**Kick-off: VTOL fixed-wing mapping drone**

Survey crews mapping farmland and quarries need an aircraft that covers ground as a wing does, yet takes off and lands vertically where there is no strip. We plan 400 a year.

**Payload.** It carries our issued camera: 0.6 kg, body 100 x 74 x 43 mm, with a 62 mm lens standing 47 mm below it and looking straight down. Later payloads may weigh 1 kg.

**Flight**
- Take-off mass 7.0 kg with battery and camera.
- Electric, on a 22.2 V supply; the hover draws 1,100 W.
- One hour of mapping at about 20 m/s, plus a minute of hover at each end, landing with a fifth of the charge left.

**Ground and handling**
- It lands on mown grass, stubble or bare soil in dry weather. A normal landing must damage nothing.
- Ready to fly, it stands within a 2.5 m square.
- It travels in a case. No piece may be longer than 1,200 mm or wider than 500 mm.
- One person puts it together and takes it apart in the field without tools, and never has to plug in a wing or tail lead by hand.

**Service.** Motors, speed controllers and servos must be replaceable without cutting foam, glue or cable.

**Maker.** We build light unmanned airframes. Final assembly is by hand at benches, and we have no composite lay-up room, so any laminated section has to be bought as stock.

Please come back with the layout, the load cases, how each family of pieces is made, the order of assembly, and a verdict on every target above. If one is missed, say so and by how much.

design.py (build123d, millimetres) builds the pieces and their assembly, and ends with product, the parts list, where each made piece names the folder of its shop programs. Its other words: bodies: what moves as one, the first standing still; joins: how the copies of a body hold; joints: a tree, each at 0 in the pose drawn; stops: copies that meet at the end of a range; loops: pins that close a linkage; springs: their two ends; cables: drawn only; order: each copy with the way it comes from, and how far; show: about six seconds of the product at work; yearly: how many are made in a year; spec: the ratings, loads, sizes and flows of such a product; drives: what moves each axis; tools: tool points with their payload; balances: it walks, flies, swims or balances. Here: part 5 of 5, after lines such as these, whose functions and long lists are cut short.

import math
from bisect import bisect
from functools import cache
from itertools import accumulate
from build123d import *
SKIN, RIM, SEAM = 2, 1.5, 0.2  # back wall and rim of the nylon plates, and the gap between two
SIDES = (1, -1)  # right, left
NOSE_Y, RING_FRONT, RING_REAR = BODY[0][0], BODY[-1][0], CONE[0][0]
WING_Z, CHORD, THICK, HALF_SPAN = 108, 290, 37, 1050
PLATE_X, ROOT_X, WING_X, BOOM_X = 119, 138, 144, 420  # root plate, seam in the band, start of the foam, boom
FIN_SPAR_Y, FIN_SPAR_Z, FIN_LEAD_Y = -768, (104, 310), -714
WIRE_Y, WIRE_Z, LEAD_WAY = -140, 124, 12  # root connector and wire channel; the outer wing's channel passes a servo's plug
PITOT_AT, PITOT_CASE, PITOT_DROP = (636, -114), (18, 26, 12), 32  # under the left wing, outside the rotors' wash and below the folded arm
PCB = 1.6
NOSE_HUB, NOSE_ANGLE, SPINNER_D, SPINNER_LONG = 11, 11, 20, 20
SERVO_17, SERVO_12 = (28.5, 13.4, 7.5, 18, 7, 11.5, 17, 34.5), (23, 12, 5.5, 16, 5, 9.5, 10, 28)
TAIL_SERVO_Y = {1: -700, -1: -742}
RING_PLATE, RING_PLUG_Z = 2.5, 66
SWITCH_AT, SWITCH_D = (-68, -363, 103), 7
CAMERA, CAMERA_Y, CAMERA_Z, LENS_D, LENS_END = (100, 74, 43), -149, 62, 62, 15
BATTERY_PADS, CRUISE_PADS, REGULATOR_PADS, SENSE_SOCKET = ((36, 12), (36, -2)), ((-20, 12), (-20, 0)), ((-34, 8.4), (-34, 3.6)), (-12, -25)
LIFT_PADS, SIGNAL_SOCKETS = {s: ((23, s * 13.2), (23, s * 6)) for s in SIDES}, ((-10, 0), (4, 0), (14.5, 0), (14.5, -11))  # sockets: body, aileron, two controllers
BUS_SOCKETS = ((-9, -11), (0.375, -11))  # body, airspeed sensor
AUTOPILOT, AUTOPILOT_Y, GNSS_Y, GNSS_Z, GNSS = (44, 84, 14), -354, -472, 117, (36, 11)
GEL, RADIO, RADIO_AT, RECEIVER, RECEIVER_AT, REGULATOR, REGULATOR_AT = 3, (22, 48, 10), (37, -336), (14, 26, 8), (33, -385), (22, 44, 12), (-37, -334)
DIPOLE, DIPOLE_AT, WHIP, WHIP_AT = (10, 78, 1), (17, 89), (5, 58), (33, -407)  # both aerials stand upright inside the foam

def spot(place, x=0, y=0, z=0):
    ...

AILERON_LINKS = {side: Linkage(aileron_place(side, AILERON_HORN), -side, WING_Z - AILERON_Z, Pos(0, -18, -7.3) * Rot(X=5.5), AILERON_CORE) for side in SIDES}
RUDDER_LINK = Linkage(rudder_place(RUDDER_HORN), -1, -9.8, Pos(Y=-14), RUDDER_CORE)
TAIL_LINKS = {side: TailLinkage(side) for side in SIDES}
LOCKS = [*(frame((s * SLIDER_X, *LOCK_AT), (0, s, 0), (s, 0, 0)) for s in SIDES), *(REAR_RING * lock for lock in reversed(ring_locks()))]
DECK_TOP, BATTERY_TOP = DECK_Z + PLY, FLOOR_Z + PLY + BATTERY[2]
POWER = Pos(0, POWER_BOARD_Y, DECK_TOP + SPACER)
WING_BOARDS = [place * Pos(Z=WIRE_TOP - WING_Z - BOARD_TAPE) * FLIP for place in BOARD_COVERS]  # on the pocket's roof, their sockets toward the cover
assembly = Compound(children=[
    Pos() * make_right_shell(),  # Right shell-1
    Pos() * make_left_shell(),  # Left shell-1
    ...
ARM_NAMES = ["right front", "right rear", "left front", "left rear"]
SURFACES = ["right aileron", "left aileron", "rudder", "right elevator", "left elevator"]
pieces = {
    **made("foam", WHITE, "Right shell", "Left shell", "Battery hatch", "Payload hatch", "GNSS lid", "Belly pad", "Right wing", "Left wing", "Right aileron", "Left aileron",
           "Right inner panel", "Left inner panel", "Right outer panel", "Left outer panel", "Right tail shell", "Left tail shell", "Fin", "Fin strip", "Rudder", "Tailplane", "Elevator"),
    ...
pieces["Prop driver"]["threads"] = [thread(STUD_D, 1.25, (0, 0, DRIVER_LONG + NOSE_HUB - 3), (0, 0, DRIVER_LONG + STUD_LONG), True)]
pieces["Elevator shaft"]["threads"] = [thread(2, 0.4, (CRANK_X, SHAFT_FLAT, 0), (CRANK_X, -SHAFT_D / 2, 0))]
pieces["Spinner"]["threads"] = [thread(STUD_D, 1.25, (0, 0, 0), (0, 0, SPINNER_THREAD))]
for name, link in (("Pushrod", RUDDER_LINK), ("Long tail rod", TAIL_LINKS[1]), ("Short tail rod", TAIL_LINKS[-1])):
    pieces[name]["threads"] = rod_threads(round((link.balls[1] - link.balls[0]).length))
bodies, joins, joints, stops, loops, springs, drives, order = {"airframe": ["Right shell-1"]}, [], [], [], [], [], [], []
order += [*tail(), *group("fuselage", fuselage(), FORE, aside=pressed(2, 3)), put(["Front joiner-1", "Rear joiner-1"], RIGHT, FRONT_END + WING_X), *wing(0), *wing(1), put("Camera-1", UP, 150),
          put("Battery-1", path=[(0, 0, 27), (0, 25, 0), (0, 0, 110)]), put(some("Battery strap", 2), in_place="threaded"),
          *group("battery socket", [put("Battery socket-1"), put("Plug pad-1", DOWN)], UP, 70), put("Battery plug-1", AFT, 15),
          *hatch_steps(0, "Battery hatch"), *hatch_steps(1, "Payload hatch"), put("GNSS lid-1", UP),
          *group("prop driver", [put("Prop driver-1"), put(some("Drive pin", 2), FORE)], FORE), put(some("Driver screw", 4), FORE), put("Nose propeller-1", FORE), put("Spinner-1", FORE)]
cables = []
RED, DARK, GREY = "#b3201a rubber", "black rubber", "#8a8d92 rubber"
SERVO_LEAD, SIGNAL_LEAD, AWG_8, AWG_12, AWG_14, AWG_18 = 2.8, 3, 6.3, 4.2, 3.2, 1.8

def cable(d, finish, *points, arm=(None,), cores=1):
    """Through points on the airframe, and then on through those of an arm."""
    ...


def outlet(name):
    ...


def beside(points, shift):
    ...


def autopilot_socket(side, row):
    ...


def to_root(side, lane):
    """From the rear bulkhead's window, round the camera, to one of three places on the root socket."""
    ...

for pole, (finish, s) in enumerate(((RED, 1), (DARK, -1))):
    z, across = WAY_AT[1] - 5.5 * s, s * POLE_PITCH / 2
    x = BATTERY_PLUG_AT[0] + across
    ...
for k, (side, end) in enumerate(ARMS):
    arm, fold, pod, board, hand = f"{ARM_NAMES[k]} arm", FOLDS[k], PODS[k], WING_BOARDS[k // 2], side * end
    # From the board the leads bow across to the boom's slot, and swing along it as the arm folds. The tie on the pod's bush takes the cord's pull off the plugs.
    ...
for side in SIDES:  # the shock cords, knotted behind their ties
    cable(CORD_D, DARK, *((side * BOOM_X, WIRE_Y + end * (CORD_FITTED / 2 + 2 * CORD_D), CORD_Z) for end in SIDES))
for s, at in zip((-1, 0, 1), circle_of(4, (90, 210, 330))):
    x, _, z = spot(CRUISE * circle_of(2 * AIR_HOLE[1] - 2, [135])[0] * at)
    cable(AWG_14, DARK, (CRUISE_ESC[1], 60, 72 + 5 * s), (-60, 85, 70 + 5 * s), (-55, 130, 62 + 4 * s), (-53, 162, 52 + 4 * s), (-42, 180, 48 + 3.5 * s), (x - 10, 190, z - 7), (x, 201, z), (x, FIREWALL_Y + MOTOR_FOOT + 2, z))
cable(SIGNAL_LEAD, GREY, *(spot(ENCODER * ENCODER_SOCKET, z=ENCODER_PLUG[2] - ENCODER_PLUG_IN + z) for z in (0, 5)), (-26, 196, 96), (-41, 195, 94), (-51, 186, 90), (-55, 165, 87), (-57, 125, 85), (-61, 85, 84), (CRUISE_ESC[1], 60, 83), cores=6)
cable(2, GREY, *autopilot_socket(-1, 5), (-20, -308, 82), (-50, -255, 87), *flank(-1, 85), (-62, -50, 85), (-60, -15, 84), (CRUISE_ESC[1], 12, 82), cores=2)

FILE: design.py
for side, board in zip(SIDES, WING_BOARDS):
    cable(SIGNAL_LEAD, GREY, *autopilot_socket(side, 4), (side * 14, -320, 87), (side * 22, -265, 94), *to_root(side, 0), cores=6)
    cable(SERVO_LEAD, RED, *outlet("right wing" if side > 0 else "left wing"), (-30, -368 + 3 * side, 76), (side * 6 - 10, -345, 88), *beside([(side * 14, -320, 87), (side * 22, -265, 94), *to_root(side, 0)], (0, 0, 3)), cores=2)
    cable(SIGNAL_LEAD, GREY, (side * (WING_X - SKIN + 7), WIRE_Y, WIRE_Z), (side * 310, WIRE_Y, WIRE_Z - 7), (side * 335, WIRE_Y, WIRE_Z - 7), spot(board, SIGNAL_SOCKETS[0][0] - 3, 0, 14), spot(board, *SIGNAL_SOCKETS[0], PCB + 3), cores=7)
    cable(1.6, GREY, spot(board, SIGNAL_SOCKETS[0][0] - 3, 0, 14), spot(board, BUS_SOCKETS[0][0] - 1, BUS_SOCKETS[0][1] + 3, 12), spot(board, *BUS_SOCKETS[0], PCB + 3), cores=2)
    servo = AILERON_LINKS[side].servo
    cable(SERVO_LEAD, GREY, spot(board, *SIGNAL_SOCKETS[1], PCB + 3), spot(board, SIGNAL_SOCKETS[1][0] + 3, 0, 14), (side * 382, WIRE_Y, 118), (side * 410, WIRE_Y, WIRE_Z + 1), (side * 430, WIRE_Y, WIRE_Z + 1),
          (side * 540, WIRE_Y, WIRE_Z), (side * 630, WIRE_Y, WIRE_Z - 6), (side * 650, WIRE_Y, WIRE_Z - 7.5), spot(servo, -2.5, 0, -SERVO_17[3]), cores=3)
    cable(SERVO_LEAD, GREY, (-side * 5, RING_REAR + SKIN - 7, RING_PLUG_Z), (-side * 8, -625, 72), (-side * 22, -645, 92), (-side * 20, TAIL_SERVO_Y[side] + 38, 90),
          spot(TAIL_LINKS[side].servo, -SERVO_12[2] - SERVO_12[0] / 2, 0, -12), cores=3)
cable(SERVO_LEAD, GREY, (0, RING_REAR + SKIN - 7, RING_PLUG_Z), (0, -622, 74), (0, -665, 103), (1, FIN_LEAD_Y + 16, 106), (4.5, FIN_LEAD_Y + 2, 111), (5, FIN_LEAD_Y, 126), (5, FIN_LEAD_Y, 155), (5, FIN_LEAD_Y, 166), (4.5, FIN_LEAD_Y + 1.5, 174),
      spot(RUDDER_LINK.servo, -SERVO_17[2] - SERVO_17[0] / 2, 0, -7), cores=3)
cable(SIGNAL_LEAD, GREY, *autopilot_socket(1, 0), (10, -400, 78), (4, -470, 70), (0, -540, RING_PLUG_Z), (0, RING_FRONT - RING_PLATE + 7, RING_PLUG_Z), cores=4)
cable(SIGNAL_LEAD, RED, *outlet("tail"), (-26, -414, 72), (-8, -470, 70), (-4, -540, RING_PLUG_Z), (-4, RING_FRONT - RING_PLATE + 7, RING_PLUG_Z), cores=4)
cable(SERVO_LEAD, RED, *outlet("camera"), (-28, -385, 80), (-6, -348, 94), (-3, -280, 95), (-3, -222, 92), (-3, CAMERA_Y - CAMERA[1] / 2, 94), cores=2)
cable(SIGNAL_LEAD, GREY, *autopilot_socket(-1, 0), (-8, -398, 80), (0, -440, 92), (0, GNSS_Y + GNSS[0] / 2 - 2, 107), (0, GNSS_Y + GNSS[0] / 2 - 2, GNSS_Z), cores=6)
cable(SIGNAL_LEAD, GREY, spot(POWER, *SENSE_SOCKET, PCB + 3), spot(POWER, *SENSE_SOCKET, 14), (0, -310, 78), *autopilot_socket(1, 5)[::-1], cores=6)
for (x, y), (*_, high), row in ((RADIO_AT, RADIO, 3), (RECEIVER_AT, RECEIVER, 1)):
    plug = autopilot_socket(math.copysign(1, x), row)
    cable(SIGNAL_LEAD, GREY, (x, y, DECK_TOP + high), (x, y, 66), ((x + plug[0][0]) / 2, (y + plug[0][1]) / 2, 78), *plug[::-1], cores=4)
cable(SERVO_LEAD, GREY, *autopilot_socket(-1, 2), (-17, -361, 88), (-35, *SWITCH_AT[1:]), (SWITCH_AT[0] + 15, *SWITCH_AT[1:]), cores=3)
cable(SERVO_LEAD, GREY, *autopilot_socket(1, 2), (4, -348, 90), (0, -280, 95), (0, -222, 92), (0, CAMERA_Y - CAMERA[1] / 2, 94), cores=3)
cable(2, GREY, spot(WING_BOARDS[1], *BUS_SOCKETS[1], PCB + 3), spot(WING_BOARDS[1], BUS_SOCKETS[1][0] + 4, BUS_SOCKETS[1][1], 15), (-384, WIRE_Y - 3, 115), (-408, WIRE_Y, 122), (-430, WIRE_Y, 122), (-540, WIRE_Y, 120),
      (-618, WIRE_Y, 115), (4 - PITOT_AT[0], WIRE_Y + 3, 114), (-PITOT_AT[0], PITOT_AT[1] - PITOT_CASE[1] / 2, 114), cores=4)
cable(1.8, DARK, (RADIO_AT[0] + 6, RADIO_AT[1] - 18, DECK_TOP + RADIO[2]), (43, -370, 66), (42, -410, 72), (28, -480, 80), (DIPOLE_AT[0], -550, DIPOLE_AT[1]), (DIPOLE_AT[0], RING_FRONT + DIPOLE[2], DIPOLE_AT[1]), cores=2)
cable(1.2, DARK, (RECEIVER_AT[0], RECEIVER_AT[1] - RECEIVER[1] / 2, DECK_TOP + 4), (WHIP_AT[0], WHIP_AT[1] + WHIP[0] / 2, DECK_TOP + 4), cores=2)

ROTOR_JOINTS = [f"{name} rotor" for name in ARM_NAMES]

product = {
    "name": "VTOL fixed-wing mapping drone", "yearly": 400, "balances": True,
    "pieces": pieces, "bodies": bodies, "joins": joins, "joints": joints, "stops": stops, "loops": loops, "springs": springs, "drives": drives, "cables": cables, "order": order,
    "tools": [{"on": "Camera cradle-1", "at": (0, CAMERA_Y, CAMERA_Z), "payload_kg": 1}],  # the most it carries; the camera is 0.6 of that
    "show": [{"move": dict.fromkeys(ROTOR_JOINTS, 1440), "seconds": 1.5, "steady": True},
             {"move": {**dict.fromkeys(ROTOR_JOINTS, 2520), "cruise propeller": 1080, "right elevator": -20, "left elevator": -20}, "seconds": 1.5, "steady": True},
             {"move": {"cruise propeller": 2160, "right elevator": 10, "left elevator": 10, "right aileron": 20, "left aileron": -20, "rudder": 25}, "seconds": 1, "steady": True},
             {"move": {"cruise propeller": 3240, "right elevator": -10, "left elevator": -10, "right aileron": -20, "left aileron": 20, "rudder": -25}, "seconds": 1, "steady": True},
             {"move": {**dict.fromkeys(ROTOR_JOINTS, 3240), "cruise propeller": 3600 + NOSE_ANGLE, **dict.fromkeys(SURFACES, 0)}, "seconds": 0.75, "steady": True},
             {"move": dict.fromkeys(ROTOR_JOINTS, 3960), "seconds": 0.75, "steady": True}],
    # with battery and camera; the watts are those of the hover.
    "spec": {"size": [2 * HALF_SPAN, None, None], "grams": 7000, "volts": 22.2, "watts": 1100},
}
